**Hand-over after the visit to the transport purchasing body**

They buy by tender for bus and tram depots and expect to call off 150 machines a year. The depots repaint doors, panels and seat frames by hand, with uneven film and too much solvent exposure. They want a floor-standing robot arm, with its gun, that sprays solvent paint. The control cabinet stands outside the booth and isn't ours.

What it has to do:
- Reach 1,750 mm from its slewing axis, and swing 120° to either side, where a flushing pot stands.
- At 1,500 mm, cover heights from 400 to 1,400 mm above the floor.
- Aim the gun level in any direction, and up to 75° up or down. Its set angle must not drift as the arm reaches.
- Move the gun at 2 m/s at the 1,750 mm reach.
- Carry 20 kg, centred up to 80 mm beyond the tool face and 40 mm off its axis. Depots own various guns and grippers, so the tool face is ISO 9409-1-50-4-M6.
- Stay put in any pose when the power fails.

Where it stands:
- The booth is zone 1, gas group IIB, T4, to EN 60079. Overspray settles on everything and is wiped off with solvent.
- A wall stands 750 mm behind the slewing axis. Nothing may swing into it while the gun works in front.
- The floor plate may be 600 mm across, and the machine may weigh 400 kg.
- No hose or cable may hang where it can touch a wet panel.
- Supply is 380 V three-phase with 6.25 kW for the drives, and dry air at 6 bar.

Depots work two shifts. Their own fitters do the upkeep with ordinary tools, and must be able to change any drive belt without lifting the machine off the floor.

## Design

**1. The loads that size the arm**

I allow 19 kg for the forearm, 7 kg for the wrist with gun and 27 kg for the lower arm, all estimates. The worst pose has the lower arm 55° forward and the forearm level.
- Elbow: the gun keeps its angle, so the payload acts at the wrist's pivot: 20 × 9.81 × 1.12 m = 220 N m. Forearm and wrist add about 115, so about 335 N m.
- Shoulder: 46 kg beyond the elbow × 9.81 × 0.81 m = 366 N m. The lower arm and rods add about 150, so about 515 N m.
- Slew: the payload's inertia is 20 × 1.98² = 78 kg m², and the whole arm's about 150. Reaching 75°/s in 0.3 s takes 150 × 1.31 / 0.3 = 655 N m.

**2. Keep the elbow's motor out of the arm**

The links are 990 and 1,120 mm long, on a shoulder 650 mm up. A motor and reducer at the elbow would put 17.8 kg there, or 142 N m on the shoulder. The shoulder would also carry the elbow's 335 N m: about 990 N m at rest, of a rated 1,200.

Instead the elbow's drive sits on the shoulder's axis. A crank and rod inside the lower arm set the forearm's angle to the floor, so the shoulder keeps its 515 N m. That is under half its rating, so I fit no balancer.

The forearm runs beside the lower arm, 110 mm off. A forked elbow would avoid the twist, but that is only 46 × 9.81 × 0.11 = 50 N m, and one-sided mounting leaves the drum open for fitting the lines.

**3. A small crank and a hard-worked pin**

The lower arm is 182 mm deep, and the crank's throw is 68 mm. With the arms 55° from square its lever shrinks to 68 × cos 55° = 39 mm. The rod then carries 335 / 0.039 = 8.6 kN at rest and 850 / 0.039 = 22 kN at the drive's peak.
- The 26 × 5 mm steel tube buckles at about 41 kN over 990 mm.
- The 20 mm crank pin bends over 12 mm: 264 N m / 785 mm³ = 336 MPa. S355 would have no margin, so crank and pin are one piece of quenched and tempered 42CrMo4, with fillets. On the elbow's squashed pads, 62° from square, the pin sees 27 kN and about 410 MPa. Fatigue at its fillet is still to be worked out.

**4. Hold the gun's angle without a motor**

A third wrist motor could keep the gun upright, but it means another purged motor and its cables at the tip. Two rods and a bell crank on the elbow's axis do it passively. The cranks are 60 mm long. With the forearm 65° down the lever is still 60 × sin 40° = 39 mm, so about 34 N m of wrist moment loads the rod with 0.9 kN. The 16 × 4 mm tube buckles at 5 kN. A stop lever on the elbow's crank keeps the linkage away from its dead centres.

Two driven axes remain: tilt along the arm, ±90°, and turn along the stem, ±180°. Both motors sit in the wrist housing, so no motor lead crosses the tilt axis. The turn is driven by a shaft through the tilt reducer and a pair of mitre gears.

**5. Drives against needs**

| Axis | Needed | Rated / peak | Drive |
|---|---|---|---|
| Slew | 655 N m | 690 / 1,900 | 1.5 kW, belt 1.5:1, cycloidal 119:1 |
| Shoulder | 515 | 1,200 / 2,200 | 3 kW, 1.5 × 101:1 |
| Elbow | 335 | 580 / 850 | 1.5 kW, 1.5 × 101:1 |
| Tilt | 33 | 34 / 57 | 150 W, 1.25 × 100:1 |
| Turn | 8 | 16 / 37 | 100 W, 100:1 |

Tilt holds 20 × 9.81 × 0.165 m = 32 N m, and the stem adds about 1. Every motor has a brake. The tightest ratio is at tilt: 0.6 × 125 = 75 N m against 33. Shoulder and elbow have two belts each, so one broken belt doesn't drop the arm.

The slew reducer's own bearings carry the turret. The lower arm hangs between the shoulder reducer and a separable roller bearing, whose inner ring floats endways. The elbow runs on two preloaded taper bearings.

**6. Solvent vapour and paint lines**

Motors, terminal box and junction box are purged in one chain. Three minutes at 12 l/min put 36 l through 4 l of rooms, nine changes. Pressure and flow switches stand last, so a leak upstream or a kink stops the robot. Connectors outside those rooms are flameproof.

All lines from the base rise through the hollow slew reducer, after a free loop of 0.9 m that takes up the twist. Those for the forearm and wrist go on inside the lower arm, through the hollow levelling shaft and along the forearm. Paint and air then go through the stem to swivelling fittings at the gun.

**7. Making 150 a year**

- Sand casting: the iron base, and both arms and the wrist housing in A356-T6. Each aluminium casting has one core; the arm walls are 6 and 7 mm. Drafted sides and rounded edges suit the mould.
- Welded S355 turret: laser-cut turntable and two 16 mm cheeks, 180 mm apart. Reducer seats are machined after stress relief, so weld distortion doesn't reach them.
- Thermoforming: two ABS body shells, 3.4 mm, with tapered sides. Solvent attacks ABS, so they get a solvent-proof, static-dissipative paint.
- Laser and bend: 3 mm front and rear panels.
- Investment casting: two thin, domed wrist covers.
- Turning and milling: shafts, drive cranks, stem, gun clamp and block. Acetal liners guard the lines, and a nylon-powder guide bends the hoses.
- Bought: servos, reducers, belts, bearings, rod ends, seals, bellows, buffers, purge set, paint valve, lubricator and gun.

**8. Assembly and service**

1. Fit the paint valve, connector plate, slew reducer and lid to the base, then the welded turret and slew drive.
2. Build the lower arm aside with clamps, cranks, rods and elbow bearings. Press each roller-bearing ring by itself, so no force passes the rollers.
3. Lower the arm between the cheeks, and push a reducer in from each side. Add motors and belts.
4. Fit the forearm, levelling rod and finished wrist.
5. Lay the lines. Set each driven axis's zero with a pin through two reamed holes.
6. Fit panels, shells, slot covers and gun.

A shell comes off after two screws from below and its earth lead, which bares the shoulder or elbow belts. The wrist belts lie under a cover with two screws, which are reached from behind once the rear cover and its three screws are off. For the slew belt the fitter flushes the paint line and locks its valve shut, locks off air and power at their source, then parts the lines at the union bar, three motor lids, the regulator and one earth lug, and passes the belt over their ends.

**9. Check against the brief**

- Reach 1,750 mm: met, 1,977 mm to the gun's turning axis.
- Swing 120° each way: met, 150°.
- Heights at 1,500 mm: met, from 50 to 1,608 mm (650 + 905 + 383 − 330).
- Aim: met, up to 90° up or down. Aiming up or down straight ahead needs the stem laid sideways first, which moves the nozzle 208 mm to the side and as far up.
- Set angle: met by the linkage, whose rods are as long as their links; its play is to be tested.
- 2 m/s: met in a sideways sweep, 1.31 rad/s × 1.75 m = 2.3 m/s. Missed straight in and out, 1.31 × 0.80 = 1.05 m/s, and up and down, 1.745 × 1.12 = 1.95 m/s with the forearm level and less with it raised. Shoulder and elbow need lower ratios, unless the buyer wants 2 m/s in sweeps only.
- 20 kg: not shown at tilt, which uses 33 of its 34 N m with the stem only estimated. Fast tilting with a full, offset load draws on the peak rating. The mean torque over a spraying cycle must be worked out, and a larger reducer fitted if it passes 34.
- Tool face: met, four M6 on a 50 mm circle.
- Holding without power: met by the brake torques, over twice the load on every axis.
- Zone 1, IIB T4: to be tested and certified.
- Solvent wiping: to be tested on the painted ABS, slot covers and NBR seals.
- Wall at 750 mm: met. The elbow sweeps 661 mm at 25° back. At the pots, 120° round, half the reach lies behind the axis, so the control must keep it well under 1,500 mm there.
- Floor plate 600 mm: met, 512 mm.
- 400 kg: met on an estimate of 330 kg; to be weighed.
- No hanging lines: met, all run inside from base to gun.
- Supply: met at 380 V and 6 bar. The power isn't shown: 3 + 1.5 + 1.5 + 0.15 + 0.1 = 6.25 kW at the shafts leaves nothing for losses, so the drives' joint draw must be worked out and capped.
- Belt changes on the floor: met with hex keys and spanners, though the slew belt means opening the paint line. Under pressure that could spray the fitter with solvent paint, so the paint enters the base through a lockable three-way valve, which when shut opens the arm's side to a drain. The line is flushed and its pressure let off there before it is parted, which lengthens the job.
- Two shifts: to be tested, above all the hoses that twist at the slew and in the stem. The reducers' life has yet to be calculated.

Two more weak spots. The elbow's pads give an estimated 5° under the drive's peak, and the rod comes near the line clamps there; if that gap closes on the drawing, the clamps must move. The single purge chain lets one kinked hose stop the machine.

design.py (build123d, millimetres) builds the pieces and their assembly, and ends with product, the parts list, where each made piece names the folder of its shop programs. Its other words: bodies: what moves as one, the first standing still; joins: how the copies of a body hold; joints: a tree, each at 0 in the pose drawn; loops: pins that close a linkage; couples: gears, screws, belts and cables; cables: drawn only; order: each copy with the way it comes from, and how far; show: about six seconds of the product at work; stands: false if it is held, hung or bolted down; mounted: what a wall, door or bench holds; slings: cloth or cord fast to two bodies; yearly: how many are made in a year; spec: the ratings, loads, sizes and flows of such a product; turn: leaves its place by turning; drives: what moves each axis; tools: tool points with their payload; unit: two parts of one bought reducer or screw. Part 1 of 6:

FILE: design.py
"""Five-axis spray-painting robot: slew, shoulder, elbow, a wrist kept level by rods, gun tilt and gun turn."""
import functools
import math

from build123d import *

# Links and plates are drawn in the side frame: X to the rear, Y up, Z toward the forearm's side.

# ---- Axes and pose
SHOULDER = (60, 650)
ARM_LENGTH, FOREARM_LENGTH, FOREARM_OFFSET = 990, 1120, 110
TILT_AXIS = (-106, -122)  # from the wrist pivot
LEAN, RAISE, BASE_TURN = 20.7, 5.6, 56
LEAN_BACK, LEAN_FORWARD, ELBOW_SWING, FOREARM_UP, FOREARM_DOWN, SLEW_SWING, OVERRUN = 25, 55, 55, 20, 65, 150, 2  # buffers lie an overrun beyond
DRAFT = 1.2
EDGE_BREAK, SHEET_BREAK = 0.5, 0.3  # on the cut edges that a hand meets

# ---- Fits and fasteners
SLIP, WIDE_SLIP, PRESS, LIGHT_PRESS, SNUG, LEAD_IN = 0.04, 0.12, 0.04, 0.02, 0.01, 0.5  # the smallest bearings sit snug
PITCH = {3: 0.5, 4: 0.7, 5: 0.8, 6: 1, 8: 1.25, 10: 1.5, 12: 1.75, 14: 1.5, 16: 2, 20: 1.5}  # M14 and M20 are fine
TAP_DRILL = {3: 2.5, 4: 3.3, 5: 4.2, 6: 5, 8: 6.8, 10: 8.5, 12: 10.2, 14: 12.5, 16: 14, 20: 18.5}
CLEAR = {3: 3.4, 4: 4.5, 5: 5.5, 6: 6.6, 8: 9, 10: 11, 12: 13.5, 16: 18}
HEAD = {3: 5.5, 4: 7, 5: 8.5, 6: 10, 8: 13, 10: 16, 12: 18, 16: 24}
SINK = {3: 6.5, 4: 8, 5: 10, 6: 11, 8: 14, 10: 17}
GLAND = {12: dict(across=15, cap=16.7, length=22, bore=6.6), 16: dict(across=19, cap=21.2, length=25, bore=10.2)}  # M12 and M16 x 1.5, EN 62444
GLAND_THREAD, FINE_PITCH, COLLET = 8, 1.5, (11, 8)  # the collet is a push-in port for a hose of 6
MASTER_PIN, WRIST_MASTER_PIN = 8, 4  # a pin through a pair of reamed holes sets each axis's zero

# ---- Base
FOOT_D, FOOT_T, FOOT_EDGE, DRUM_D, DRUM_H, DRUM_WALL, DRUM_RIM, RIM_T = 512, 25, 1, 434, 146, 10, 380, 24
ANCHOR_R, ANCHORS, ANCHOR_SEAT = 237, 6, 32
EYE_ANGLES, EYE_PAD, EYE_PAD_H, EYE_STOCK = (60, 120, 240, 300), 30, 1, 2  # bevelled pads with M12 threads for four lifting eyes, ISO 3266
LID_T, LID_SCREW_R, LID_SCREWS, LID_SUNK = 20, 204, 12, 2
LID_TOP = DRUM_H + LID_T
PORT_X, PORT_Z, PORT_PAD, PORT_WINDOW, PORT_SCREWS, PORT_T = 222, 84, (196, 108), (164, 80), (178, 88), 3  # connector port
TERMINAL_BOX, BOX_WALL, BOX_SCREWS = (160, 76, 70), 3, (148, 64)
STOP_R, STOP_GROOVE, STOP_DEPTH, STOP_LUG, STOP_BUFFER, BUFFER_CORNER = 152, 60, 11, (54, 30, 14), (58, 40, 14), 9  # slew stop
TABLE_D, TABLE_T, TABLE_Z, SEAT_SUNK = 386, 25, LID_TOP + 5, 1  # the reducers' seats are cut so deep after welding
TABLE_TOP = TABLE_Z - SEAT_SUNK + TABLE_T

# ---- Cycloidal reducers: spigot, flange, case bolt radius, carrier, carrier bolt radius, carrier bolts and their grip, length
LARGE = dict(spigot=186, flange=220, case_r=102, carrier=160, bolt_r=63, bolts=12, grip=53, length=68)
SMALL = dict(spigot=150, flange=184, case_r=84, carrier=132, bolt_r=55, bolts=8, grip=48, length=62)
CASE_BOLTS, CASE_SEAT, CASE_FLANGE, PILOT_D, PILOT_H = 12, 25, 22, 90, 5
OUTLET_ANGLE, OUTLET_R, OUTLET_THREAD, COLLECTOR = 195, 72, (8, 1, 8), (36, 55, 20)  # grease outlets, M8 x 1; a collector's cup and neck
INPUT_D, INPUT_BORE, INPUT_PILOT, INPUT_BOLT_R, INPUT_BOLTS = 78, 50, 56, 33.5, 6

# ---- Main servos: square, length, flange, spigot, bolt radius, bolt, shaft, shaft length, key, plate width, slot distance
SERVO_130 = dict(square=130, length=200, flange=14, spigot=110, bolt_r=72.5, bolt=8, shaft=22, reach=58, key=8, plate=140, slot=88)
SERVO_180 = dict(square=180, length=235, flange=18, spigot=114.3, bolt_r=100, bolt=12, shaft=35, reach=70, key=10, plate=190, slot=115)
MOTOR_PLATE_T, SLOT_SPAN, SLOT_LENGTH = 12, 57, 19
TERMINAL, TERMINAL_Z, TERMINAL_SCREWS, TERMINAL_GLANDS, PURGE_PORT_Z, PURGE_DUCT = (60, 22, 50), -50, (24, 19), {16: 11, 12: -13}, -36, (16, 7)
BELT_PITCH, BELT_WIDTH, TWIN_WIDTH, BELT_BACK, PITCH_LINE = 8, 20, 12, 2.6, {8: 0.7, 3: 0.38}  # HTD 8M
WHEEL_TEETH, PINION_TEETH, WHEEL_WIDTH, TOOTH_GROOVE, GROOVE_FLARE = 48, 32, 26, (5.3, 3.5, 0.9), 10  # groove: width, depth, tip radius
SLEW_CENTRES, SHOULDER_CENTRES, ELBOW_CENTRES = 158.7, 279.3, 239.1  # belts of 640, 880 and 800
SHOULDER_BELT_ANGLE, ELBOW_BELT_ANGLE = -62, -108
SLEW_WHEEL_Z = TABLE_TOP + 12

# ---- Frame
CHEEK_IN, CHEEK_T, CHEEK_FOOT = 90, 16, 128
CHEEK_OUT = CHEEK_IN + CHEEK_T
HUB_FACE = CHEEK_OUT - SEAT_SUNK - CASE_SEAT
PANEL_T = 3
CHEEK_SOLE = TABLE_TOP + PANEL_T
CHEEK_OUTLINE = [(300, CHEEK_SOLE), (340, 335), (340, 480), (322, 755), (296, 803), (250, 828), (180, 836), (108, 819), (16, 775), (-110, 681), (-275, 537),
                 (-275, 260), (-250, CHEEK_SOLE)]
CHEEK_WINDOW = ((-178, 385), (130, 200))
CABLE_WINDOW = ((5, 262), (110, 56))
SHELF_Z, SHELF_T, SHELF_SLOT = 238, 12, 92
BAR, BUMPER, BUMPER_Z, ARM_STOP_AT, LEVER_BAR_AT = 40, (40, 30), 21, 130, (-125, -112)  # the last two from the shoulder's axis
SHOULDER_MASTER = (70, 110)
RAIL_T, RAIL_INSET, RAIL_DEPTH, RAIL_SCREWS = 15, 20, 32, (0.14, 0.27, 0.6, 0.72)
SHELL_POSTS, POST_D, POST_FOOT, BALL_STUD, BALL_SOCKET = [(-128, 528), (218, 730), (255, 568)], 16, 34, (10, 8.6, 4), (16, 22, 2)
HEM_SCREWS_X, HEM_BLOCK = (-228, 250), (24, 30, 10)
PANEL_SCREWS_X = (-242, 275)
REGULATOR_AT, LUBRICATOR_AT, SERVICE_SCREWS = (138, -44), (235, 620), 33
LINE_CLAMP_AT, LINE_CLAMP, LINE_CLAMP_SCREWS, LINE_CLAMP_BORE, LINES_Z = (75, 512), (32, 22, 60), 9, 22, -46
EARTH_CLAMP_AT, EARTH_CLAMP, EARTH_CLAMP_BORE = (72, 480), (30, 14, 12), (11, 7, 3.2)  # the bore's place beside the screw, its height, and its size
UNION_BAR_AT, UNION_BAR = (75, 380), (44, 15, 152)
UNIONS = {"air": (-11, 26), "paint": (11, 26), "purge back": (-11, 50), "trigger": (11, 50)}  # across the bar, and along it from the cheek
CONNECTORS, CONNECTOR = {"power": (0, 86), "signal": (0, 128)}, dict(thread=20, body=36, socket=20, plug=48, tail=18)

# ---- Body shells. The skin lies one edge radius outside a faceted core: its middle band and its side face, nose to tail
BAND = [(-354, 486), (-250, 582), (-122, 695), (4, 793), (103, 839), (181, 853), (256, 843), (312, 810), (338, 757), (351, 629), (358, 486)]
SIDE_FACE = [(-254, 486), (-150, 577), (-46, 669), (32, 734), (98, 768), (165, 779), (220, 768), (253, 740), (272, 685), (291, 574), (301, 486)]
SLOT_HALF, BAND_HALF, SIDE_HALF, SHELL_WALL, SHELL_EDGE, SHELL_DRAFT = 68, 84, 176, 3.4, 14, 3
WAIST, HEM, HEM_HALF, HEM_X = 338, 199, 119, (-250, 312)
GROOVE_TOP, GROOVE_PITCH, GROOVES, GROOVE_DEPTH, GROOVE_FLANK, GROOVE_HEIGHT = 484, 40, 4, 3.5, 8, 22
BELLOWS_HALF, FRONT_PLEAT, REAR_PLEAT, PLEAT_INSET, PLEAT_WALL, SLAT_T = 82, 20, 10, 4.5, 2, 0.6
FRONT_SLOT_END, REAR_SLOT_END = 490, 735
ARM_TAB, CORD_D, CORD_AT, SHELL_STUD = 14, 3, 9, (240, 80)

# ---- Lower arm
ARM_HALF_DEPTH, ARM_HALF, ARM_WALL, ARM_EDGE, ARM_FLARE, DRUM_R = 91, 65, 7, 11, 300, 162
HUB_R, HUB_DRUM_R, HUB_WEB, MOUTH_DROP, MOUTH_ANGLES = 95, 115, 47, 60, (58, -28)
ARM_PAD, ARM_PAD_LENGTH, ROD_WAY = 16, 70, -22  # the walls are so thick where they meet the shoulder's bumpers
SUPPORT_BEARING, SUPPORT_TRACK, SUPPORT_Z, SUPPORT_BOSS = (80, 110, 19), 89, 37, 30  # NU 2916 and the diameter under its rollers
SUPPORT_SEAL, CIRCLIP, CIRCLIP_GROOVE, SEAL_FACE = (80, 100, 7), (105, 2.5), (112.8, 2.7), 156  # DIN 3760 and SB 110
ARM_CLAMPS_AT, ARM_CLAMP, ARM_CLAMP_SCREWS = [(-6, 400), (-6, 850)], (44, 20, 26), 16.5
ELBOW_SEAT, ELBOW_WEB, ELBOW_OPENING, ELBOW_BOLT_R, ELBOW_BOLTS = 45, 12, 180, 101, 12
ACCESS_D = 40  # two plugged holes through which the rods' eyes are guided on to their pins
ELBOW_STOP_R, ELBOW_BUFFER, STOP_BLOCK, STOP_BLOCK_T, STOP_BLOCK_ANGLE, STOP_BLOCK_SCREWS = 130, (34, 40, 19), (112, 146), 20, 20, 12
ELBOW_MASTER = (90, -76)

# ---- Elbow shaft, cranks and rods
TAPER_BEARING, TAPER_CUP, TAPER_Z, SHIM, NILOS_T = (80, 110, 20), 16, (9, 36), (80.2, 100), 0.4  # 32916
NEEDLE_BEARING, THRUST_WASHER, END_FLOAT = (40, 47, 16), (40.2, 58, 0, 1), 0.2  # HK4016-2RS
HOUSING_D, HOUSING_BODY, HOUSING_T = 220, 130, 10
SHAFT_FLANGE, SHAFT_FLANGE_T, SHAFT_PILOT, SHAFT_BORE, HUB_BORE, FOREARM_BOLT_R, FOREARM_BOLTS = 130, 10, 60, 43, 38, 52, 12
CRANK_R, CRANK_T, CRANK_Z, CRANK_HUB, CRANK_EYE, CRANK_PILOT, CRANK_BOLT_R, CRANK_HOLES = 68, 20, 8, 46, 20, 50, 33, 10
LEVER_T, LEVER_LAG = 20, 93
LEVEL_R, LEVEL_T, LEVEL_HUB, LEVEL_EYE, LEVEL_BORE, LEVEL_KEY, KEY_DEPTH = 60, 12, 29, 13, 28, (8, 5, 10), 3.1  # low key, DIN 6885-3
PINCH_R, PINCH_EARS, PINCH_SLIT, PINCH_GRIP = 21.5, (30, 24), 2, 12
LEVEL_LINER, LINER_FLANGE, LINER_LENGTH = 25, (38, 4), 62
LEVEL_Z, LOWER_LEVEL_ANGLE, UPPER_LEVEL_ANGLE = -13, 195, 105
DRIVE_END = dict(pin=20, thread=20, ball=29, width=16, collar=24.2, head=53, ring=13, reach=78, nut=(27, 6), tube=(26, 5))  # ISO 12240-4, series E
LEVEL_END = dict(pin=10, thread=10, ball=19, width=20, collar=14, head=28, ring=10.5, reach=48, nut=(16, 5), tube=(16, 4))  # ISO 12240-4, series K, with spacers
ROD_GRIP, PIN_ROOT, ROOT_FILLET, PIN_FILLET, PIN_LEAD, PIN_SPACER, PIN_WASHER = 20, (32, 16), 3, 1.5, 1.2, (21, 37, 4), (8.4, 24, 0, 2)

# ---- Forearm rows: distance from the elbow, bottom, top, half width
FOREARM_ROWS = [(60, -144, 126, 39), (180, -89, 120, 37), (300, -52, 115, 35), (420, -32, 109, 35), (540, -17, 104, 35), (660, -7, 99, 35), (780, -1, 94, 35),
                (900, 3, 90, 35), (1020, 4, 86, 35)]
FOREARM_WALL, FOREARM_EDGE, FOREARM_IN, FOREARM_OUT, FOREARM_WEB, FOREARM_BOSS = 6, 7, 67, 162, 10, (70, 18)
FOREARM_BLEND = 5
FOREARM_RIM_R, FOREARM_RIM_T = 123, 18
COUPLING_AT, COUPLING, COUPLING_SCREWS = (0, -108), (80, 50, 58), (48, 14)
COVER_T, COVER_EDGE, COVER_SKIN, COVER_SCREW_R, COVER_SCREWS, COVER_PHASE = 15, 10, 6, 137, 6, 31
BRACKET = [(227, -1), (227, 95), (143, 93), (22, 136), (-31, -24), (-14, -37), (6, -36), (57, -12), (92, -4)]  # from the wrist pivot
BRACKET_HALF, BRACKET_WALL, BRACKET_CHIN = 56, 6, 24
PIVOT_BEARING, PIVOT_SEAT, PIVOT_CAP, PIVOT_CAP_T = (15, 28, 7), 19, 26, 3  # 6902

# ---- Wrist
WRIST_HALF, WRIST_WALL, WRIST_FRONT, WRIST_ROOF, WRIST_BACK, WRIST_HUB = 48, 6, -142, [(-142, 47), (-42, 81), (-20, 85), (4, 82)], 4, 26
CLEVIS_TOP, REAR_CHEEK, REAR_CHEEK_T, WRIST_HEEL, FRONT_PLATE_T = -52, -70, 9, -47, 8
FRONT_COVER = [(48, 5), (48, 21), (32, 32), (0, 32)]  # poles of the crown: half width, height above the plate
REAR_COVER = [(48, 5), (48, 14), (36, 15), (0, 15)]
COVER_WALL, PLATE_SCREWS, NOSE_SCREW, HEEL_SCREWS = 2, [(40, 30), (40, -40)], (39, -62), [(38, -100), (0, -158)]
STEM_HALF, STEM_R, STEM_SQUARE, STEM_CORNER, STEM_HUB_DROP, STEM_LENGTH = 34, 36, 67, 22, 25, 76
FLANGE_Z, FLANGE_D, FLANGE_T, FLANGE_BOLT_R, FLANGE_RECESS = -80, 63, 12, 25, 31.5  # ISO 9409-1-50-4-M6

# ---- Wrist drives. Heights along the tilt axis count forward from the front cheek's inner face
SERVO_40 = dict(square=40, spigot=30, bolt_r=23, shaft=8, flat=0.5, boss=(24, 14, 16), port_x=26)
TILT_DRIVE = dict(length=120, reach=25, teeth=(32, 40), bores=(8, 22), hub=20, centres=98.9, z=19.5)  # belt HTD 306-3M
TURN_DRIVE = dict(length=106, reach=35, teeth=(24, 24), bores=(8, 8), hub=18, centres=141, z=28.5)  # belt HTD 354-3M
WRIST_BELT_PITCH, WRIST_BELT_WIDTH, WRIST_BELT_BACK, WRIST_GROOVE, TAKE_UP = 3, 6, 1.2, (1.9, 1.3, 0.3), 1.5
TILT_WAVE = dict(case=70, cup=50.8, room=53, face=-4, boss=0, seat=6, end=12, case_r=31, bolt_r=15, bore=16)  # size 20
TILT_CAP = dict(rim=76, skirt=2, flange=4, hub=34, lip=23)
TRUNNION_BEARING, REAR_BEARING, TRUNNION_BOSS, TRUNNION_BORE, TILT_MASTER = (40, 52, 7), (45, 58, 7), 58, 39, (30, -17)  # 61808, 61809
SHAFT_BEARING, PILOT_BEARING, CAP_BEARING, SLEEVE_BEARING = (8, 16, 5), (12, 21, 5), (17, 26, 5), (20, 32, 7)  # 688, 6801, 6803, 6804
MITRE = dict(module=1, teeth=36, face=6.5, backlash=0.1, front=14.5, back=22)  # its faces lie so far from the apex
WAVE_D, WAVE_LENGTH, WAVE_SEAT, WAVE_SPIGOT, WAVE_OUTPUT, WAVE_PILOT, WAVE_CASE_R, WAVE_BOLT_R, WAVE_BOLTS = 62, 27, 7, 50, 44, (38, 2), 28, 12, 6  # size 17
STEM_SEAT = FLANGE_Z + FLANGE_T + WAVE_LENGTH
CARRIER_D, CARRIER_FLANGE, SLEEVE_BORE, TURN_MASTER_Z = 40, 4, 17, -72
HOSE_WAY, HOSE_BEND, TURN_LINER, LINER_BELL, LINER_ENDS = 14, 17.2, 16, 4, (-72, -8.5)
GUIDE_FRONT, GUIDE_STEPS, GUIDE_TRUMPET, GUIDE_SCREW_X = -11, [(12, -8), (20, -11.5)], 10, 27

# ---- Gun and its clamp
CLAMP, CLAMP_H, CLAMP_CORNER, CLAMP_SCREW_Z, BLOCK, BLOCK_H, BLOCK_CORNER, BLOCK_SPIGOT = 68, 36, 7, 26, 54, 34, 5, (36, 20, 26)
GUN_TONGUE, GUN_SCREW_X, HOSE_BORE, BLOCK_DOWEL, SPIGOT_DIMPLE = (42, 22, 13), 12, 22, (22.5, 0), (10.5, 1)
GUN_PORT_R, GUN_NIPPLE, SWIVEL = 7.5, (7, 5), (10, 14, 5)
GUN_MANIFOLD, GUN_BODY, GUN_AXIS = (50, 46, 31), (44, 48, 53), -58


# ---------------------------------------------------------------- Shared features
UP = (Align.CENTER, Align.CENTER, Align.MIN)
DOWN = (Align.CENTER, Align.CENTER, Align.MAX)
CUT = Mode.SUBTRACT


def polar(radius, angle, centre=(0, 0)):
    return centre[0] + radius * math.cos(math.radians(angle)), centre[1] + radius * math.sin(math.radians(angle))


def circle_of(radius, count, start=0):
    return [polar(radius, start + 360 * k / count) for k in range(count)]


def corners(x, y):
    return [(x, y), (-x, y), (-x, -y), (x, -y)]


def mirrored(points):
    return [p for x, y in points for p in ([(x, y), (-x, y)] if x else [(x, y)])]


def top(z, points):
    """Places on a face that looks up."""
    return [Pos(x, y, z) for x, y in points]


def under(z, points):
    """Places on a face that looks down."""
    return [Pos(x, y, z) * Rot(180, 0, 0) for x, y in points]


def on(place, places):
    return [place * p for p in places]


class Round(float):
    """As the third number of a profile's corner: a radius in place of a chamfer."""


def broken(profile):
    """The corners of a turned profile; a third number chamfers that corner."""
    points = []
    for before, here, after in zip(profile[-1:] + profile[:-1], profile, profile[1:] + profile[:1]):
        corner = Vector(here[:2])
        steps = [(Vector(other[:2]) - corner).normalized() * here[2] for other in (before, after)] if len(here) > 2 else [Vector()]
        points += [(round((corner + step).X, 4), round((corner + step).Y, 4)) for step in steps]
    return points


def turned(profile):
    """A body of revolution about Z from (radius, z) corners."""
    rounds = [corner for corner in profile if isinstance(corner[-1], Round)]
    with BuildPart(mode=Mode.PRIVATE) as body:
        with BuildSketch(Plane.XZ) as section:
            Polygon(*broken([corner[:2] if corner in rounds else corner for corner in profile]), align=None)
            for r, z, radius in rounds:
                fillet(section.vertices().sort_by_distance((r, z))[0], radius)
        revolve(axis=Axis.Z)
    return body.part


def tube(bore, outside, z0, z1):
    return turned([(bore / 2, z0), (outside / 2, z0), (outside / 2, z1), (bore / 2, z1)])


def disc(radius):
    return Face(Wire.make_circle(radius))


def drill_point(d):
    return d / 2 / math.tan(math.radians(70))


def tapped(size, depth):
    """A blind thread, with the tap drill three pitches deeper."""
    core, floor = TAP_DRILL[size], depth + 3 * PITCH[size]
    return turned([(0, 0), (size / 2, 0), (size / 2, -depth), (core / 2, -depth), (core / 2, -floor), (0, -floor - drill_point(core))])


def through(d, depth):
    return tube(0, d, -depth, 0)


def seat(d, depth):
    """A close bore with its lead-in."""
    return turned([(0, 0), (d / 2 + LEAD_IN, 0), (d / 2, -LEAD_IN), (d / 2, -depth), (0, -depth)])


def dowel_hole(d, depth):
    """A blind reamed hole over its pilot drill."""
    core = d - 0.2
    return turned([(0, 0), (d / 2, 0), (d / 2, -depth), (core / 2, -depth), (core / 2, -depth - 1), (0, -depth - 1 - drill_point(core))])


def counterbored(size, depth, sunk):
    return turned([(0, 0), (SINK[size] / 2, 0), (SINK[size] / 2, -sunk), (CLEAR[size] / 2, -sunk), (CLEAR[size] / 2, -depth), (0, -depth)])


def holes(tool, places):
    """Cuts the tool from the piece that is being built, at each place."""
    with Locations(*places):
        add(tool, mode=CUT)


def threads(size, depth, places, pitch=None):
    """The tapped holes of a piece, as the product lists them."""
    return [{"male": False, "d": size, "pitch": pitch or PITCH[size], "from": list(p.position), "to": list((p * Pos(0, 0, -depth)).position)} for p in places]


def stud(size, z0, z1, pitch=None):
    return [{"male": True, "d": size, "pitch": pitch or PITCH[size], "from": [0, 0, z0], "to": [0, 0, z1]}]


def hexagon(across, z0, z1):
    with BuildPart(mode=Mode.PRIVATE) as body:
        with BuildSketch(Plane.XY.offset(z0)):
            RegularPolygon(across / 2, 6, major_radius=False)
        extrude(amount=z1 - z0)
    return body.part


def collet():
    """A push-in port, standing on a face."""
    return turned([(0, 0), (COLLET[0] / 2, 0), (COLLET[0] / 2, COLLET[1], LEAD_IN), (3.1, COLLET[1]), (3.1, 0.5), (0, 0.5)])


def drafted(outline, z0, z1, parting, edge=0.0, draft=DRAFT):
    """A cast body from z0 to z1 that narrows both ways from its parting, with rounded rims."""
    with BuildPart(mode=Mode.PRIVATE) as body:
        face = outline.faces()[0].moved(Pos(0, 0, parting))
        face = face if face.normal_at().Z > 0 else -face
        extrude(face, z1 - parting, taper=draft)
        add(Solid.extrude_taper(face, (0, 0, parting - z0), draft).mirror(Plane.XY.offset(parting)))
        if edge:
            fillet([e for k in (0, -1) for e in body.faces().sort_by(Axis.Z)[k].edges()], edge)
    return body.part


# ---------------------------------------------------------------- Body shells, panels and slot covers
SHELL_STEPS = [0, 3, 6.5, 9.8, 12.2, 14, 15.7, 17.2, 18.7, 21.5, 24.5]  # where each outline point lies along its spline


def shell_curve(points, grow=0.0):
    """The top outline of the core, moved outward; its ends stay over the upright nose and tail."""
    curve = Edge.make_spline([Vector(p) for p in points], parameters=SHELL_STEPS)
    ways = [curve.tangent_at(curve.param_at_point(Vector(p))) for p in points]
    moved = [Vector(p) + Vector(-way.Y, way.X) * grow for p, way in zip(points, ways)]
    for k, outward in ((0, -1), (-1, 1)):
        moved[k] = Vector(points[k][0] + outward * grow, points[k][1] + grow * (1 - abs(ways[k].Y)) / abs(ways[k].X))
    return Edge.make_spline(moved, parameters=SHELL_STEPS)


def shell_section(points, grow, z):
    curve = shell_curve(points, grow)
    nose, tail = curve @ 0, curve @ 1
    skirt = Wire.make_polygon([tail, (tail.X, HEM - 40), (nose.X, HEM - 40), nose], close=False)
    return Wire([curve, *skirt.edges()]).moved(Pos(0, 0, z))


def skirt_planes():
    """The five facets under the waist, with their normals outward."""
    lean = math.tan(math.radians(SHELL_DRAFT)) * 20
    nose, tail = Vector(BAND[0][0], WAIST, BAND_HALF), Vector(BAND[-1][0], WAIST, BAND_HALF)
    front, rear = Vector(SIDE_FACE[0][0], WAIST, SIDE_HALF), Vector(SIDE_FACE[-1][0], WAIST, SIDE_HALF)
    toe, heel = (Vector(x, HEM, HEM_HALF) for x in HEM_X)
    facets = [(nose, nose + Vector(-lean, 0, -20), toe), (nose, toe, front), (front, toe, rear), (rear, heel, tail), (tail, heel, tail + Vector(lean, 0, -20))]
    return [Plane(origin=a, z_dir=(b - a).cross(c - a)) for a, b, c in facets]


@functools.cache
def shell_core():
    """Lip, bevel, side face and skirt, running on past the trim lines."""
    flare = 30 * math.tan(math.radians(SHELL_DRAFT))
    with BuildPart() as core:
        add(Solid.make_loft([shell_section(BAND, flare, BAND_HALF - 30), shell_section(BAND, 0, BAND_HALF), shell_section(SIDE_FACE, 0, SIDE_HALF)],
                            ruled=True))
        for plane in skirt_planes():
            split(bisect_by=plane, keep=Keep.BOTTOM)
    return core.part


def groove(level, inset):
    """One groove round the waist, with a steep upper flank and a long lower one."""
    def plan(y, depth):
        skin, ends = SHELL_EDGE - depth, []
        for band, side in ((BAND[0][0], SIDE_FACE[0][0]), (BAND[-1][0], SIDE_FACE[-1][0])):
            run, rise = band - side, SIDE_HALF - BAND_HALF
            lift = skin * math.hypot(run, rise) / abs(run)
            ends.append([(side + run * (lift - skin) / rise, SIDE_HALF + skin), (side + run * 1.4, SIDE_HALF - rise * 1.4 + lift), (side + run * 1.4, 0)])
        return Wire.make_polygon([(x, y, z) for x, z in ends[0][::-1] + ends[1]])

    steep, long = GROOVE_DEPTH / GROOVE_FLANK, GROOVE_DEPTH / (GROOVE_HEIGHT - GROOVE_FLANK)
    upper, lower = (inset * (math.hypot(1, slope) - 1) for slope in (steep, long))
    valley = (long * GROOVE_HEIGHT + lower - upper) / (steep + long)
    rows = [(level + (1 + upper) / steep, -1), (level - valley, steep * valley + upper), (level - GROOVE_HEIGHT - (1 + lower) / long, -1)]
    with BuildPart(mode=Mode.PRIVATE) as ring:
        with Locations((0, rows[-1][0], BAND_HALF - 24)):
            Box(2 * (BAND[-1][0] + 20), rows[0][0] - rows[-1][0], 150, align=(Align.CENTER, Align.MIN, Align.MIN))
        add(Solid.make_loft([plan(y, depth + inset) for y, depth in rows], ruled=True), mode=CUT)
    return ring.part


@functools.cache
def shell_body(inset=0):
    """The solid under a shell's outer face, or under its inner one."""
    with BuildPart() as body:
        add(shell_core())
        offset(amount=SHELL_EDGE - inset, kind=Kind.ARC)
        for k in range(GROOVES):
            add(groove(GROOVE_TOP - k * GROOVE_PITCH, inset), mode=CUT)
    return body.part


def shell_stud(side):
    """Where an earth stud goes through a shell, under its tail"""
    facet, (y, z) = skirt_planes()[-1].offset(SHELL_EDGE), SHELL_STUD
    x = facet.origin.X - ((y - facet.origin.Y) * facet.z_dir.Y + (z - facet.origin.Z) * facet.z_dir.Z) / facet.z_dir.X
    outward = Vector(facet.z_dir.X, facet.z_dir.Y, side * facet.z_dir.Z)
    return Location(Plane(origin=(x, y, side * z), x_dir=Vector(0, 0, 1).cross(outward), z_dir=outward))


@functools.cache
def make_left_shell():
    # Under a solvent-proof, static-dissipative two-pack paint, into which the earth stud's toothed washer bites
    with BuildPart() as shell:
        add(shell_body())
        with Locations((0, HEM, SLOT_HALF)):
            Box(900, 800, 200, align=(Align.CENTER, Align.MIN, Align.MIN), mode=Mode.INTERSECT)
        add(shell_body(SHELL_WALL), mode=CUT)
        holes(through(CLEAR[5], SHELL_WALL + 2), [shell_stud(1) * Pos(0, 0, 1)])
    return shell.part


def make_right_shell():
    with BuildPart() as shell:
        add(make_left_shell())
        mirror(about=Plane.XY, mode=Mode.REPLACE)
    return shell.part


# The panels fill the band between the shells: outer corners from the sole up, over the ledge that holds the slot cover, to the ears on the cheeks' edges
NOSE_X, TAIL_X = BAND[0][0] - SHELL_EDGE - 0.5, BAND[-1][0] + SHELL_EDGE + 0.5
PANEL_HALF, SOLE_HALF, SOLE_SHORT, PANEL_BEND, EAR_DROP, EAR = SLOT_HALF - 0.5, HEM_HALF + 10, 6, 3, 36, 18


def ear_leg(upper, lower, level):
    """The leg that lies on an edge of the cheeks, from a level down"""
    way = (Vector(lower) - Vector(upper)).normalized()
    start = Vector(upper) + way * (level - upper[1]) / way.Y
    return [tuple(p)[:2] for p in (start, start + way * EAR_DROP)]


FRONT_PANEL = [(-CHEEK_FOOT - 6, TABLE_TOP), (HEM_X[0] - 16, TABLE_TOP), (NOSE_X, WAIST - 4.5), (NOSE_X, FRONT_SLOT_END),
               *ear_leg(*CHEEK_OUTLINE[10:12], FRONT_SLOT_END)]
REAR_PANEL = [(CHEEK_FOOT + 6, TABLE_TOP), (HEM_X[1] + 14, TABLE_TOP), (TAIL_X, WAIST - 2), (TAIL_X, 560), (356, REAR_SLOT_END),
              *ear_leg(*CHEEK_OUTLINE[3:1:-1], REAR_SLOT_END)]
CHEEK_MIDDLES = (-CHEEK_IN - CHEEK_T / 2, CHEEK_IN + CHEEK_T / 2)
PANEL_HOLES = [[(x, z) for z in CHEEK_MIDDLES] for x in PANEL_SCREWS_X]
HEM_HOLES = [[(x, z) for z in (HEM_HALF, -HEM_HALF)] for x in HEM_SCREWS_X]


def ear_place(path, z):
    """Where an ear's screw enters a cheek."""
    way, outward = (Vector(path[-1]) - Vector(path[-2])).normalized(), math.copysign(1, path[0][0])
    return Location(Plane(origin=Vector(*path[-1], z) - way * EAR / 2, x_dir=(0, 0, 1), z_dir=Vector(-way.Y, way.X) * outward))


def panel(path, inward, screws):
    """A bent strip with a wider sole that closes the body from below, and two ears at its top."""
    with BuildPart() as sheet:
        with BuildSketch() as section:
            ways = [(Vector(b) - Vector(a)).normalized() for a, b in zip(path, path[1:])]
            normals = [Vector(way.Y, -way.X) * inward for way in ways]
            inner = [Vector(p) + (a + b) * PANEL_T / (1 + a.dot(b)) for p, a, b in zip(path, normals[:1] + normals, normals + normals[-1:])]
            Polygon(*[Vector(p) for p in path], *inner[::-1], align=None)
            for points, radius in ((path, PANEL_BEND + PANEL_T), (inner, PANEL_BEND)):
                fillet([section.vertices().sort_by_distance(Vector(p))[0] for p in points[1:-1]], radius)
        extrude(amount=PANEL_HALF, both=True)
        with BuildSketch(Plane.XZ.offset(-CHEEK_SOLE)):
            with Locations(((path[0][0] + path[1][0] + SOLE_SHORT * inward) / 2, 0)):
                Rectangle(abs(path[1][0] - path[0][0]) - SOLE_SHORT, 2 * SOLE_HALF)
        extrude(amount=PANEL_T)
        with Locations(ear_place(path, 0)):
            Box(2 * CHEEK_OUT, EAR, PANEL_T, align=UP)
        holes(through(TABLE_D + 2, PANEL_T), [Pos(0, TABLE_TOP, 0) * Rot(90, 0, 0)])
        chamfer([e for e in sheet.edges() if round(e.length, 2) not in (PANEL_T, 2 * PANEL_HALF)], SHEET_BREAK)  # all but the corners and the bend lines
        holes(through(CLEAR[6], PANEL_T), [ear_place(path, z) * Pos(0, 0, PANEL_T) for z in CHEEK_MIDDLES])
        holes(through(CLEAR[6], PANEL_T), [Pos(x, TABLE_TOP, z) * Rot(90, 0, 0) for x, z in screws])
    return sheet.part


def make_front_panel():
    return panel(FRONT_PANEL, 1, PANEL_HOLES[0] + HEM_HOLES[0])


def make_rear_panel():
    return panel(REAR_PANEL, -1, PANEL_HOLES[1] + HEM_HOLES[1])


@functools.cache
def band_line():
    return shell_curve(BAND)


def slot_point(share, inset):
    """A point of the arm's slot, a share of the way from nose to tail and inset under the skin."""
    way = band_line().tangent_at(share)
    return band_line().position_at(share) + Vector(-way.Y, way.X) * (SHELL_EDGE - inset)


RAIL_SPAN = (0.025, 0.76)
RAIL_HOLES = [tuple(round(v) for v in slot_point(share, RAIL_INSET + 21))[:2] for share in RAIL_SCREWS]


def make_guide_rail():
    # The slot covers slide on it
    shares = [RAIL_SPAN[0] + (RAIL_SPAN[1] - RAIL_SPAN[0]) * k / 24 for k in range(25)]
    with BuildPart() as rail:
        with BuildSketch():
            with BuildLine():
                edges = [[slot_point(share, inset) for share in shares] for inset in (RAIL_INSET, RAIL_INSET + RAIL_DEPTH)]
                for points in edges:
                    for k in range(0, 24, 2):
                        ThreePointArc(*points[k:k + 3])
                for k in (0, -1):
                    Line(edges[0][k], edges[1][k])
            make_face()
        extrude(amount=RAIL_T)
        holes(through(6, RAIL_T), top(RAIL_T, RAIL_HOLES))
    return rail.part


def slot_share(point_test, low, high):
    """The share along the slot at which a test changes its sign."""
    for _ in range(30):
        middle = (low + high) / 2
        low, high = (middle, high) if (point_test(middle) > 0) == (point_test(low) > 0) else (low, middle)
    return low


def at_arm_face(side, inset, gap):
    """The share along the slot at which it comes so near to the front (-1) or back (1) of the lower arm."""
    across = Vector(polar(side, -LEAN))
    return slot_share(lambda s: (slot_point(s, inset) - Vector(SHOULDER)).dot(across) - ARM_HALF_DEPTH - gap, *((0.2, 0.55) if side < 0 else (0.58, 0.8)))


def bellows(side, pleat, tab):
    """A pleated cover with a face of overlapping slats, from its tab on a panel to the tab that slides on the front (-1) or back (1) of the lower arm."""
    across, along = Vector(polar(side, -LEAN)), Vector(polar(1, 90 - LEAN))
    deep = RAIL_INSET - PLEAT_WALL
    at_arm, at_root, at_face = (at_arm_face(side, inset, gap) for inset, gap in ((deep, 6), (RAIL_INSET, 0), (PLEAT_INSET, 2)))
    at_panel = slot_share(lambda s: (slot_point(s, deep) - tab[1]).dot(band_line().tangent_at(s)) + 6 * side, *((0, 0.2) if side < 0 else (0.65, 0.9)))
    at_tab = slot_share(lambda s: slot_point(s, PLEAT_INSET).Y - tab[0].Y - 2.5, *((0, 0.2) if side < 0 else (0.65, 0.9)))
    folds = 2 * round(abs(at_arm - at_panel) * band_line().length / pleat)
    shares = [at_panel + (at_arm - at_panel) * k / folds for k in range(folds + 1)]
    upper, lower = ([slot_point(s, (PLEAT_INSET + SLAT_T if k % 2 else deep) + wall) for k, s in enumerate(shares)] for wall in (0, PLEAT_WALL))
    crests = [at_tab, *shares[1::2], at_face]
    slats = [slot_point(s, PLEAT_INSET + SLAT_T * step / 2) for k, s in enumerate(crests)
             for step in ((1, 0) if k and k % 2 == 0 and s != at_face else (k % 2 / 2,))]
    root = slot_point(at_root, RAIL_INSET)
    way = (tab[1] - tab[0]).normalized()
    off = Vector(-way.Y, way.X) * side
    with BuildPart() as cover:
        with BuildSketch():
            Polygon(tab[0], tab[1], *upper, root + across + along * 3, root + along * 3, root, *lower[::-1],
                    tab[1] + (off + way * max(side, 0)) * 1.5, tab[0] + off * 1.5, align=None)
            Polygon(*slats, *[slot_point(s, PLEAT_INSET + 2 * SLAT_T) for s in crests[::-1]], align=None)
        extrude(amount=BELLOWS_HALF, both=True)
        with BuildSketch():
            Polygon(root, root + across, root + across + along * ARM_TAB, root + along * ARM_TAB, align=None)
        extrude(amount=ARM_HALF - ARM_EDGE, both=True)
    return cover.part


def make_cover_cord():
    # An elastic loop, sewn to the inner tabs of both slot covers: it draws them on to the lower arm and lets them slide along it
    front, rear = (slot_point(at_arm_face(side, RAIL_INSET, 0), RAIL_INSET) + Vector(polar(side * (1 + CORD_D / 2), -LEAN)) + Vector(polar(CORD_AT, 90 - LEAN))
                   for side in (-1, 1))
    with BuildSketch(Plane(origin=(front + rear) / 2, x_dir=rear - front, z_dir=(rear - front).cross(Vector(0, 0, 1)))) as loop:
        RectangleRounded((rear - front).length, 2 * ARM_HALF + CORD_D, ARM_EDGE)
    path = loop.sketch.wire()
    with BuildPart() as cord:
        with BuildSketch(Plane(origin=path @ 0, z_dir=path % 0)):
            Circle(CORD_D / 2)
        sweep(path=path)
    return cord.part


def ledge_tab(path, length):
    (x, y), inward = path[-3], -math.copysign(1, path[0][0])
    return [Vector(x + inward * reach, y + 1.5) for reach in (PANEL_BEND + PANEL_T, PANEL_BEND + PANEL_T + length)]


def make_front_bellows():
    return bellows(-1, FRONT_PLEAT, ledge_tab(FRONT_PANEL, 14))


def make_rear_bellows():
    return bellows(1, REAR_PLEAT, ledge_tab(REAR_PANEL, 18))


POST_Z = CHEEK_OUT + BALL_SOCKET[2] + BALL_STUD[2]
POST_LENGTH = SIDE_HALF + SHELL_EDGE - SHELL_WALL - POST_Z
POST_PROFILE = [(0, 0), (POST_D / 2, 0, LEAD_IN), (POST_D / 2, POST_LENGTH - 4), (POST_FOOT / 2, POST_LENGTH - 4), (POST_FOOT / 2, POST_LENGTH),
                (0, POST_LENGTH)]


def make_shell_post():
    # Bonded into a shell; its ball stud snaps into a socket in the cheek
    with BuildPart() as post:
        add(turned(POST_PROFILE))
        holes(tapped(6, 13), under(0, [(0, 0)]))
    return post.part


SKIRT_LEAN = math.atan2(SIDE_HALF - HEM_HALF, WAIST - HEM)
HEM_REACH = (SHELL_EDGE - SHELL_WALL) / math.cos(SKIRT_LEAN) + (CHEEK_SOLE + HEM_BLOCK[1] / 2 - HEM) * math.tan(SKIRT_LEAN)
HEM_TAP = Pos(0, -HEM_BLOCK[1] / 2, 0) * Rot(90, 0, 0)


def make_hem_block():
    # Bonded inside a shell's skirt, and screwed from below through a panel's sole
    with BuildPart() as block:
        with Locations((0, 0, -HEM_BLOCK[2])):
            Box(*HEM_BLOCK[:2], 50, align=UP)
        split(bisect_by=Plane(origin=(0, 0, HEM_REACH), z_dir=(0, -math.sin(SKIRT_LEAN), math.cos(SKIRT_LEAN))), keep=Keep.BOTTOM)
        holes(tapped(6, 15), [HEM_TAP])
    return block.part


# ---------------------------------------------------------------- Lower arm
ELBOW = (0, ARM_LENGTH)
HUB_BOLTS = circle_of(LARGE["bolt_r"], LARGE["bolts"], LEAN)
HOUSING_BOLTS = circle_of(ELBOW_BOLT_R, ELBOW_BOLTS, 15)
ELBOW_BUFFER_ANGLE = ELBOW_SWING + OVERRUN + STOP_BLOCK_ANGLE
ELBOW_STOPS = [Rot(0, 0, 90 + side * (ELBOW_BUFFER_ANGLE + STOP_BLOCK_ANGLE)) for side in (-1, 1)]
STOP_BLOCK_HOLES = [(ELBOW_STOP_R, side * STOP_BLOCK_SCREWS) for side in (-1, 1)]
ELBOW_STOP_TAPS = [Pos(*ELBOW) * stop * p for stop in ELBOW_STOPS for p in top(ELBOW_SEAT, STOP_BLOCK_HOLES)]
ARM_MASTERS = under(-ARM_HALF, [SHOULDER_MASTER]) + on(Pos(*ELBOW), top(ELBOW_SEAT, [ELBOW_MASTER]))
ELBOW_THREADS = [(x, y + ARM_LENGTH) for x, y in HOUSING_BOLTS]
RECESS_R = DRUM_R - ARM_EDGE
ARM_EARTH = (0, -86)
ARM_CLAMP_HOLES = [(x + side * ARM_CLAMP_SCREWS, y) for x, y in ARM_CLAMPS_AT for side in (-1, 1)]
SUPPORT_TOP = SUPPORT_Z + SUPPORT_BEARING[2]
CRANK_ANGLE = -RAISE
ACCESS_HOLES = [polar(CRANK_R, CRANK_ANGLE + LEAN, ELBOW), polar(LEVEL_R, LOWER_LEVEL_ANGLE + LEAN, ELBOW)]


def arm_outline(wall=0):
    """The box with its flare into the elbow drum, and the shoulder drum."""
    half, drum, flare = ARM_HALF_DEPTH - wall, DRUM_R - wall, ARM_FLARE + wall
    start = ARM_LENGTH - math.sqrt((drum + flare) ** 2 - (half + flare) ** 2)
    meet = Vector(ELBOW) + (Vector(half + flare, start) - Vector(ELBOW)) * drum / (drum + flare)
    with BuildSketch(mode=Mode.PRIVATE) as outline:
        with BuildLine():
            Polyline((-half, start), (-half, 0), (half, 0), (half, start))
            RadiusArc((half, start), meet, flare)
            ThreePointArc(meet, (0, ARM_LENGTH + drum), (-meet.X, meet.Y))
            RadiusArc((-meet.X, meet.Y), (-half, start), flare)
        make_face()
        Circle(HUB_DRUM_R - wall)
        fillet(outline.vertices().filter_by_position(Axis.Y, 20, HUB_DRUM_R), 20 + wall)
    return outline.sketch


def shoulder_mouth():
    """The opening under the shoulder, through which the stop lever, the levelling post and the lines pass."""
    with BuildSketch(mode=Mode.PRIVATE) as room:
        for angle in MOUTH_ANGLES:
            with Locations(Rot(0, 0, -angle) * Pos(0, -MOUTH_DROP - 100)):
                Rectangle(400, 200)
    return room.sketch


@functools.cache
def lower_arm_body():
    """The outside of the casting."""
    with BuildPart() as arm:
        add(drafted(arm_outline(), -ARM_HALF, ARM_HALF, 0, ARM_EDGE))
        with BuildSketch():
            add(shoulder_mouth())
            Circle(HUB_R, mode=CUT)
        extrude(amount=ARM_HALF, both=True, mode=CUT)
        with Locations(Pos(0, 0, -HUB_WEB) * Rot(180, 0, 0)):
            Cone(HUB_R - 2, HUB_R - 3, HUB_FACE - HUB_WEB, align=UP)
        holes(turned([(0, ELBOW_SEAT), (RECESS_R, ELBOW_SEAT), (RECESS_R, ELBOW_SEAT + 3), (RECESS_R + 1, ARM_HALF), (0, ARM_HALF)]), [Pos(*ELBOW)])
    return arm.part


@functools.cache
def lower_arm_room():
    """The cored inside, open under the shoulder."""
    inner = ARM_HALF - ARM_WALL
    with BuildPart() as room:
        add(drafted(arm_outline(ARM_WALL), -inner, inner, 0, ARM_EDGE - ARM_WALL))
        with Locations((*ELBOW, ELBOW_SEAT - ELBOW_WEB)):
            Cylinder(RECESS_R + ARM_WALL + 1, ARM_HALF, align=UP, mode=CUT)
        with Locations((0, 0, SUPPORT_BOSS)):
            Cylinder(SUPPORT_BEARING[1] / 2 + 12, ARM_HALF, align=UP, mode=CUT)
        for side, start in ((-1, -ARM_HALF), (1, ROD_WAY)):  # pads behind the bumpers' faces; the drive rod passes beside the rear one
            with BuildSketch(Plane.XY.offset(start)):
                with Locations((side * ARM_HALF_DEPTH, ARM_STOP_AT)):
                    RectangleRounded(2 * ARM_PAD, ARM_PAD_LENGTH, ARM_PAD - 2)
            extrude(amount=ARM_HALF - start, mode=CUT)
    return room.part


@functools.cache
def make_lower_arm():
    with BuildPart() as arm:
        add(lower_arm_body())
        add(lower_arm_room(), mode=CUT)
        # Shoulder: reducer face on one side, on the other a support bearing between a sealed lip and a circlip
        holes(seat(PILOT_D, HUB_FACE), under(-HUB_FACE, [(0, 0)]))
        holes(through(10, HUB_FACE), under(-HUB_FACE, HUB_BOLTS))
        holes(seat(SUPPORT_BEARING[1] - PRESS, ARM_HALF - SUPPORT_Z), top(ARM_HALF, [(0, 0)]))
        holes(seat(SUPPORT_SEAL[1], SUPPORT_Z), top(SUPPORT_Z, [(0, 0)]))
        holes(through(*CIRCLIP_GROOVE), under(SUPPORT_TOP, [(0, 0)]))
        holes(through(CLEAR[5], ARM_WALL + 1), under(-ARM_HALF, ARM_CLAMP_HOLES))  # the clamps' screws go in from outside
        holes(through(5, ARM_WALL + 1), top(ARM_HALF, [ARM_EARTH]))
        holes(through(MASTER_PIN, ELBOW_WEB + 1), ARM_MASTERS)
        # Elbow: seat of the bearing housing, stop blocks, and a way to each rod pin
        holes(seat(ELBOW_OPENING, ELBOW_WEB + 1), top(ELBOW_SEAT, [ELBOW]))
        holes(through(8, ELBOW_WEB + 1), top(ELBOW_SEAT, ELBOW_THREADS))
        holes(through(10, ELBOW_WEB + 1), ELBOW_STOP_TAPS)
        holes(through(ACCESS_D, ARM_WALL + 1), under(-ARM_HALF, ACCESS_HOLES))
    return arm.part


# ---------------------------------------------------------------- Forearm
PIVOT = (-FOREARM_LENGTH, 0)
FOREARM_BOLT_HOLES = circle_of(FOREARM_BOLT_R, FOREARM_BOLTS, 15)
COVER_R, COVER_HOLES = DRUM_R - 1, circle_of(COVER_SCREW_R, COVER_SCREWS, COVER_PHASE)
FOREARM_STOP = Rot(0, 0, 90) * Pos(0, 0, FOREARM_IN) * Rot(180, 0, 0)
COUPLING_FEET = mirrored([COUPLING_SCREWS])
COUPLING_HOLES = [(COUPLING_AT[0] + x, COUPLING_AT[1] + y) for x, y in COUPLING_FEET]
ELBOW_CLIP = dict(at=(-100, -22), post=35, tab=22, bore=15)  # holds the hoses where they leave the levelling shaft


def drum_radius(z):
    """The forearm's drum narrows both ways from its parting."""
    return DRUM_R - abs(z - FOREARM_OFFSET) * math.tan(math.radians(DRAFT))


def forearm_beam(wall=0):
    """The tapered box, with draft from its middle plane."""
    sections = []
    for distance, bottom, crown, half in FOREARM_ROWS:
        bottom, crown, half = bottom + wall, crown - wall, half - wall
        lean = half * math.tan(math.radians(DRAFT + 0.3))
        with BuildSketch(Plane.YZ.offset(-distance), mode=Mode.PRIVATE) as section:
            Polygon((bottom, 0), (bottom + lean, -half), (crown - lean, -half), (crown, 0), (crown - lean, half), (bottom + lean, half), align=None)
            fillet([v for v in section.vertices() if abs(v.Y) > 1], max(FOREARM_EDGE - wall, 3))
        sections.append(section.sketch.face().outer_wire().moved(Pos(0, 0, FOREARM_OFFSET)))
    return Solid.make_loft(sections)


def bracket_outline(wall=0):
    """The tip bracket; its inside runs out through the mouth and the chin."""
    with BuildSketch(mode=Mode.PRIVATE) as outline:
        with Locations(PIVOT):
            Polygon(*BRACKET, align=None)
        for corner, radius in ((2, 80), (4, 14), (5, 14), (6, 30), (7, 80), (8, 120)):
            fillet(outline.vertices().sort_by_distance(Vector(PIVOT) + Vector(BRACKET[corner]))[0], radius)
        if wall:
            offset(amount=-wall, kind=Kind.INTERSECTION)
            lip, roof = Vector(BRACKET[3]), (Vector(BRACKET[3]) - Vector(BRACKET[2])).normalized()
            lip += Vector(-roof.Y, roof.X) * wall
            with Locations(PIVOT):
                Polygon(lip - roof * 20, lip + roof * 40, (-70, -60), (BRACKET_CHIN, -60), (BRACKET_CHIN, 0), align=None)
    return outline.sketch


@functools.cache
def forearm_body():
    """The outside of the casting."""
    with BuildPart() as arm:
        add(drafted(disc(DRUM_R), FOREARM_IN, FOREARM_OUT, FOREARM_OFFSET))
        add(forearm_beam())
        on_drum = lambda e: all(abs(math.hypot((e @ s).X, (e @ s).Y) - DRUM_R + 0.5) < 0.7 for s in (0, 0.5, 1))
        fillet([e for e in arm.edges(Select.NEW) if on_drum(e)], FOREARM_BLEND)
        add(drafted(bracket_outline(), FOREARM_OFFSET - BRACKET_HALF, FOREARM_OFFSET + BRACKET_HALF, FOREARM_OFFSET, 3))
    return arm.part

@functools.cache
def forearm_room():
    """The cored inside, open at the cover and at the mouth."""
    inner, drum, floor, rim = BRACKET_HALF - BRACKET_WALL, DRUM_R - FOREARM_WALL - 2, FOREARM_IN + FOREARM_WEB, FOREARM_OUT - FOREARM_RIM_T
    boss_r, boss_top = FOREARM_BOSS[0], FOREARM_IN + FOREARM_BOSS[1]
    with BuildPart() as room:
        add(forearm_beam(FOREARM_WALL))
        with Locations((0, 0, FOREARM_IN)):
            Cylinder(drum - 4, FOREARM_OUT - FOREARM_IN, align=UP, mode=CUT)
        add(turned([(0, boss_top), (boss_r, boss_top), (boss_r + 12, floor), (drum, floor, 3), (drum, rim, 3), (FOREARM_RIM_R, rim),
                    (FOREARM_RIM_R, FOREARM_OUT + 1), (0, FOREARM_OUT + 1)]))
        extrude(bracket_outline(FOREARM_WALL).moved(Pos(0, 0, FOREARM_OFFSET)), inner, both=True)
    return room.part


@functools.cache
def make_forearm():
    with BuildPart() as arm:
        add(forearm_body())
        for z, inward in ((FOREARM_IN, 1), (FOREARM_OUT, -1)):  # the chamfers of the drum's edges run on through the beam's blends
            rim, depth = drum_radius(z) + 1, EDGE_BREAK + 1
            add(turned([(rim - depth, z), (rim, z + inward * depth), (rim + depth, z)]), mode=CUT)
        add(forearm_room(), mode=CUT)
        holes(seat(SHAFT_PILOT, FOREARM_BOSS[1] + 1), under(FOREARM_IN, [(0, 0)]))
        holes(counterbored(8, FOREARM_BOSS[1], 8), top(FOREARM_IN + FOREARM_BOSS[1], FOREARM_BOLT_HOLES))
        holes(through(10, FOREARM_WEB + 1), on(FOREARM_STOP, top(0, STOP_BLOCK_HOLES)))
        holes(through(6, FOREARM_WEB + 1), under(FOREARM_IN, [ELBOW_CLIP["at"], *COUPLING_HOLES]))
        holes(through(MASTER_PIN, FOREARM_WEB + 1), under(FOREARM_IN, [ELBOW_MASTER]))
        holes(through(8, FOREARM_RIM_T + 1), top(FOREARM_OUT, COVER_HOLES))
        sides = top(FOREARM_OFFSET + BRACKET_HALF, [PIVOT]) + under(FOREARM_OFFSET - BRACKET_HALF, [PIVOT])
        holes(through(PIVOT_SEAT, BRACKET_WALL + 1), sides)
        holes(seat(PIVOT_CAP + 0.4, PIVOT_CAP_T), sides)
    return arm.part


def make_stop_block():
    # Two on the lower arm and one on the forearm, with faces that lie flat on the elbow's buffers
    slant = math.radians(STOP_BLOCK_ANGLE)
    inner, outer = ((r, (r * math.sin(slant) - ELBOW_BUFFER[1] / 2) / math.cos(slant)) for r in STOP_BLOCK)
    with BuildPart() as block:
        with BuildSketch():
            Polygon((inner[0], -inner[1]), (outer[0], -outer[1]), outer, inner, align=None)
        extrude(amount=STOP_BLOCK_T)
        holes(counterbored(10, STOP_BLOCK_T, 10.5), top(STOP_BLOCK_T, STOP_BLOCK_HOLES))
    return block.part


def make_elbow_cover():
    with BuildPart() as cover:
        Cylinder(COVER_R, COVER_T, align=UP)
        fillet(cover.edges().sort_by(Axis.Z)[-1], COVER_EDGE)
        chamfer(cover.edges().sort_by(Axis.Z)[0], EDGE_BREAK)
        holes(through(2 * FOREARM_RIM_R, COVER_T - COVER_SKIN), under(0, [(0, 0)]))
        holes(through(CLEAR[8], COVER_T), top(COVER_T, COVER_HOLES))
    return cover.part


# ---------------------------------------------------------------- Wrist
# The housing is drawn in the side frame about its pivot. What faces along the tilt axis is drawn with Z along it and Y up.
TILT_X, TILT_Y = TILT_AXIS
TILT_MOTOR_Y, TURN_MOTOR_Y = (TILT_Y + drive["centres"] for drive in (TILT_DRIVE, TURN_DRIVE))
LEVEL_PIN = polar(LEVEL_R, UPPER_LEVEL_ANGLE)
FORWARD = Pos(WRIST_FRONT, 0, 0) * Rot(0, -90, 0)
REARWARD = Pos(REAR_CHEEK + REAR_CHEEK_T, 0, 0) * Rot(0, 90, 0)
PLATE_HOLES, NOSE_HOLES, HEEL_HOLES = mirrored(PLATE_SCREWS), mirrored([NOSE_SCREW]), mirrored(HEEL_SCREWS)
PLATE_DOWELS = [(40, 10), (-40, -24)]
WRIST_FLANGE, WRIST_OPENING, OPENING_Y, WRIST_BOSS, ROD_GAP, WRIST_STOCK = 16, (67, 88), -2, 30, 22, 3
ROOF_SLOPE = (WRIST_ROOF[1][1] - WRIST_ROOF[0][1]) / (WRIST_ROOF[1][0] - WRIST_ROOF[0][0])
PLATE_TOP = WRIST_ROOF[0][1] - 2
CHEEK_MASTER = REARWARD * Pos(TILT_MASTER[0], TILT_Y + TILT_MASTER[1])


def cheek_outline(height):
    """A cheek of the clevis: round about the tilt axis, and square at the top."""
    with BuildSketch(mode=Mode.PRIVATE) as outline:
        with Locations((0, TILT_Y)):
            Circle(WRIST_HALF)
            Rectangle(2 * WRIST_HALF, height - TILT_Y, align=(Align.CENTER, Align.MIN))
    return outline.sketch


@functools.cache
def wrist_body():
    """The outside of the casting above its cheek, with stock in front and below."""
    with BuildPart() as housing:
        with BuildSketch(mode=Mode.PRIVATE) as outline:
            with BuildLine():
                neck, chin = (WRIST_BACK, math.sqrt(WRIST_HUB ** 2 - WRIST_BACK ** 2)), polar(WRIST_HUB, -58)
                Polyline(chin, (WRIST_HEEL - 2 * WRIST_STOCK, CLEVIS_TOP - WRIST_STOCK), (WRIST_FRONT - WRIST_STOCK, CLEVIS_TOP - WRIST_STOCK),
                         (WRIST_FRONT - WRIST_STOCK, WRIST_ROOF[0][1] - WRIST_STOCK * ROOF_SLOPE), *WRIST_ROOF[1:], neck)
                ThreePointArc(neck, (WRIST_HUB, 0), chin)
            make_face()
            for corner, radius in ((WRIST_ROOF[1], 60), (WRIST_ROOF[2], 50), (WRIST_ROOF[3], 4), (neck, 4)):
                fillet(outline.vertices().sort_by_distance(Vector(corner))[0], radius)
        add(drafted(outline.sketch, -WRIST_HALF, WRIST_HALF, 0))
    return housing.part
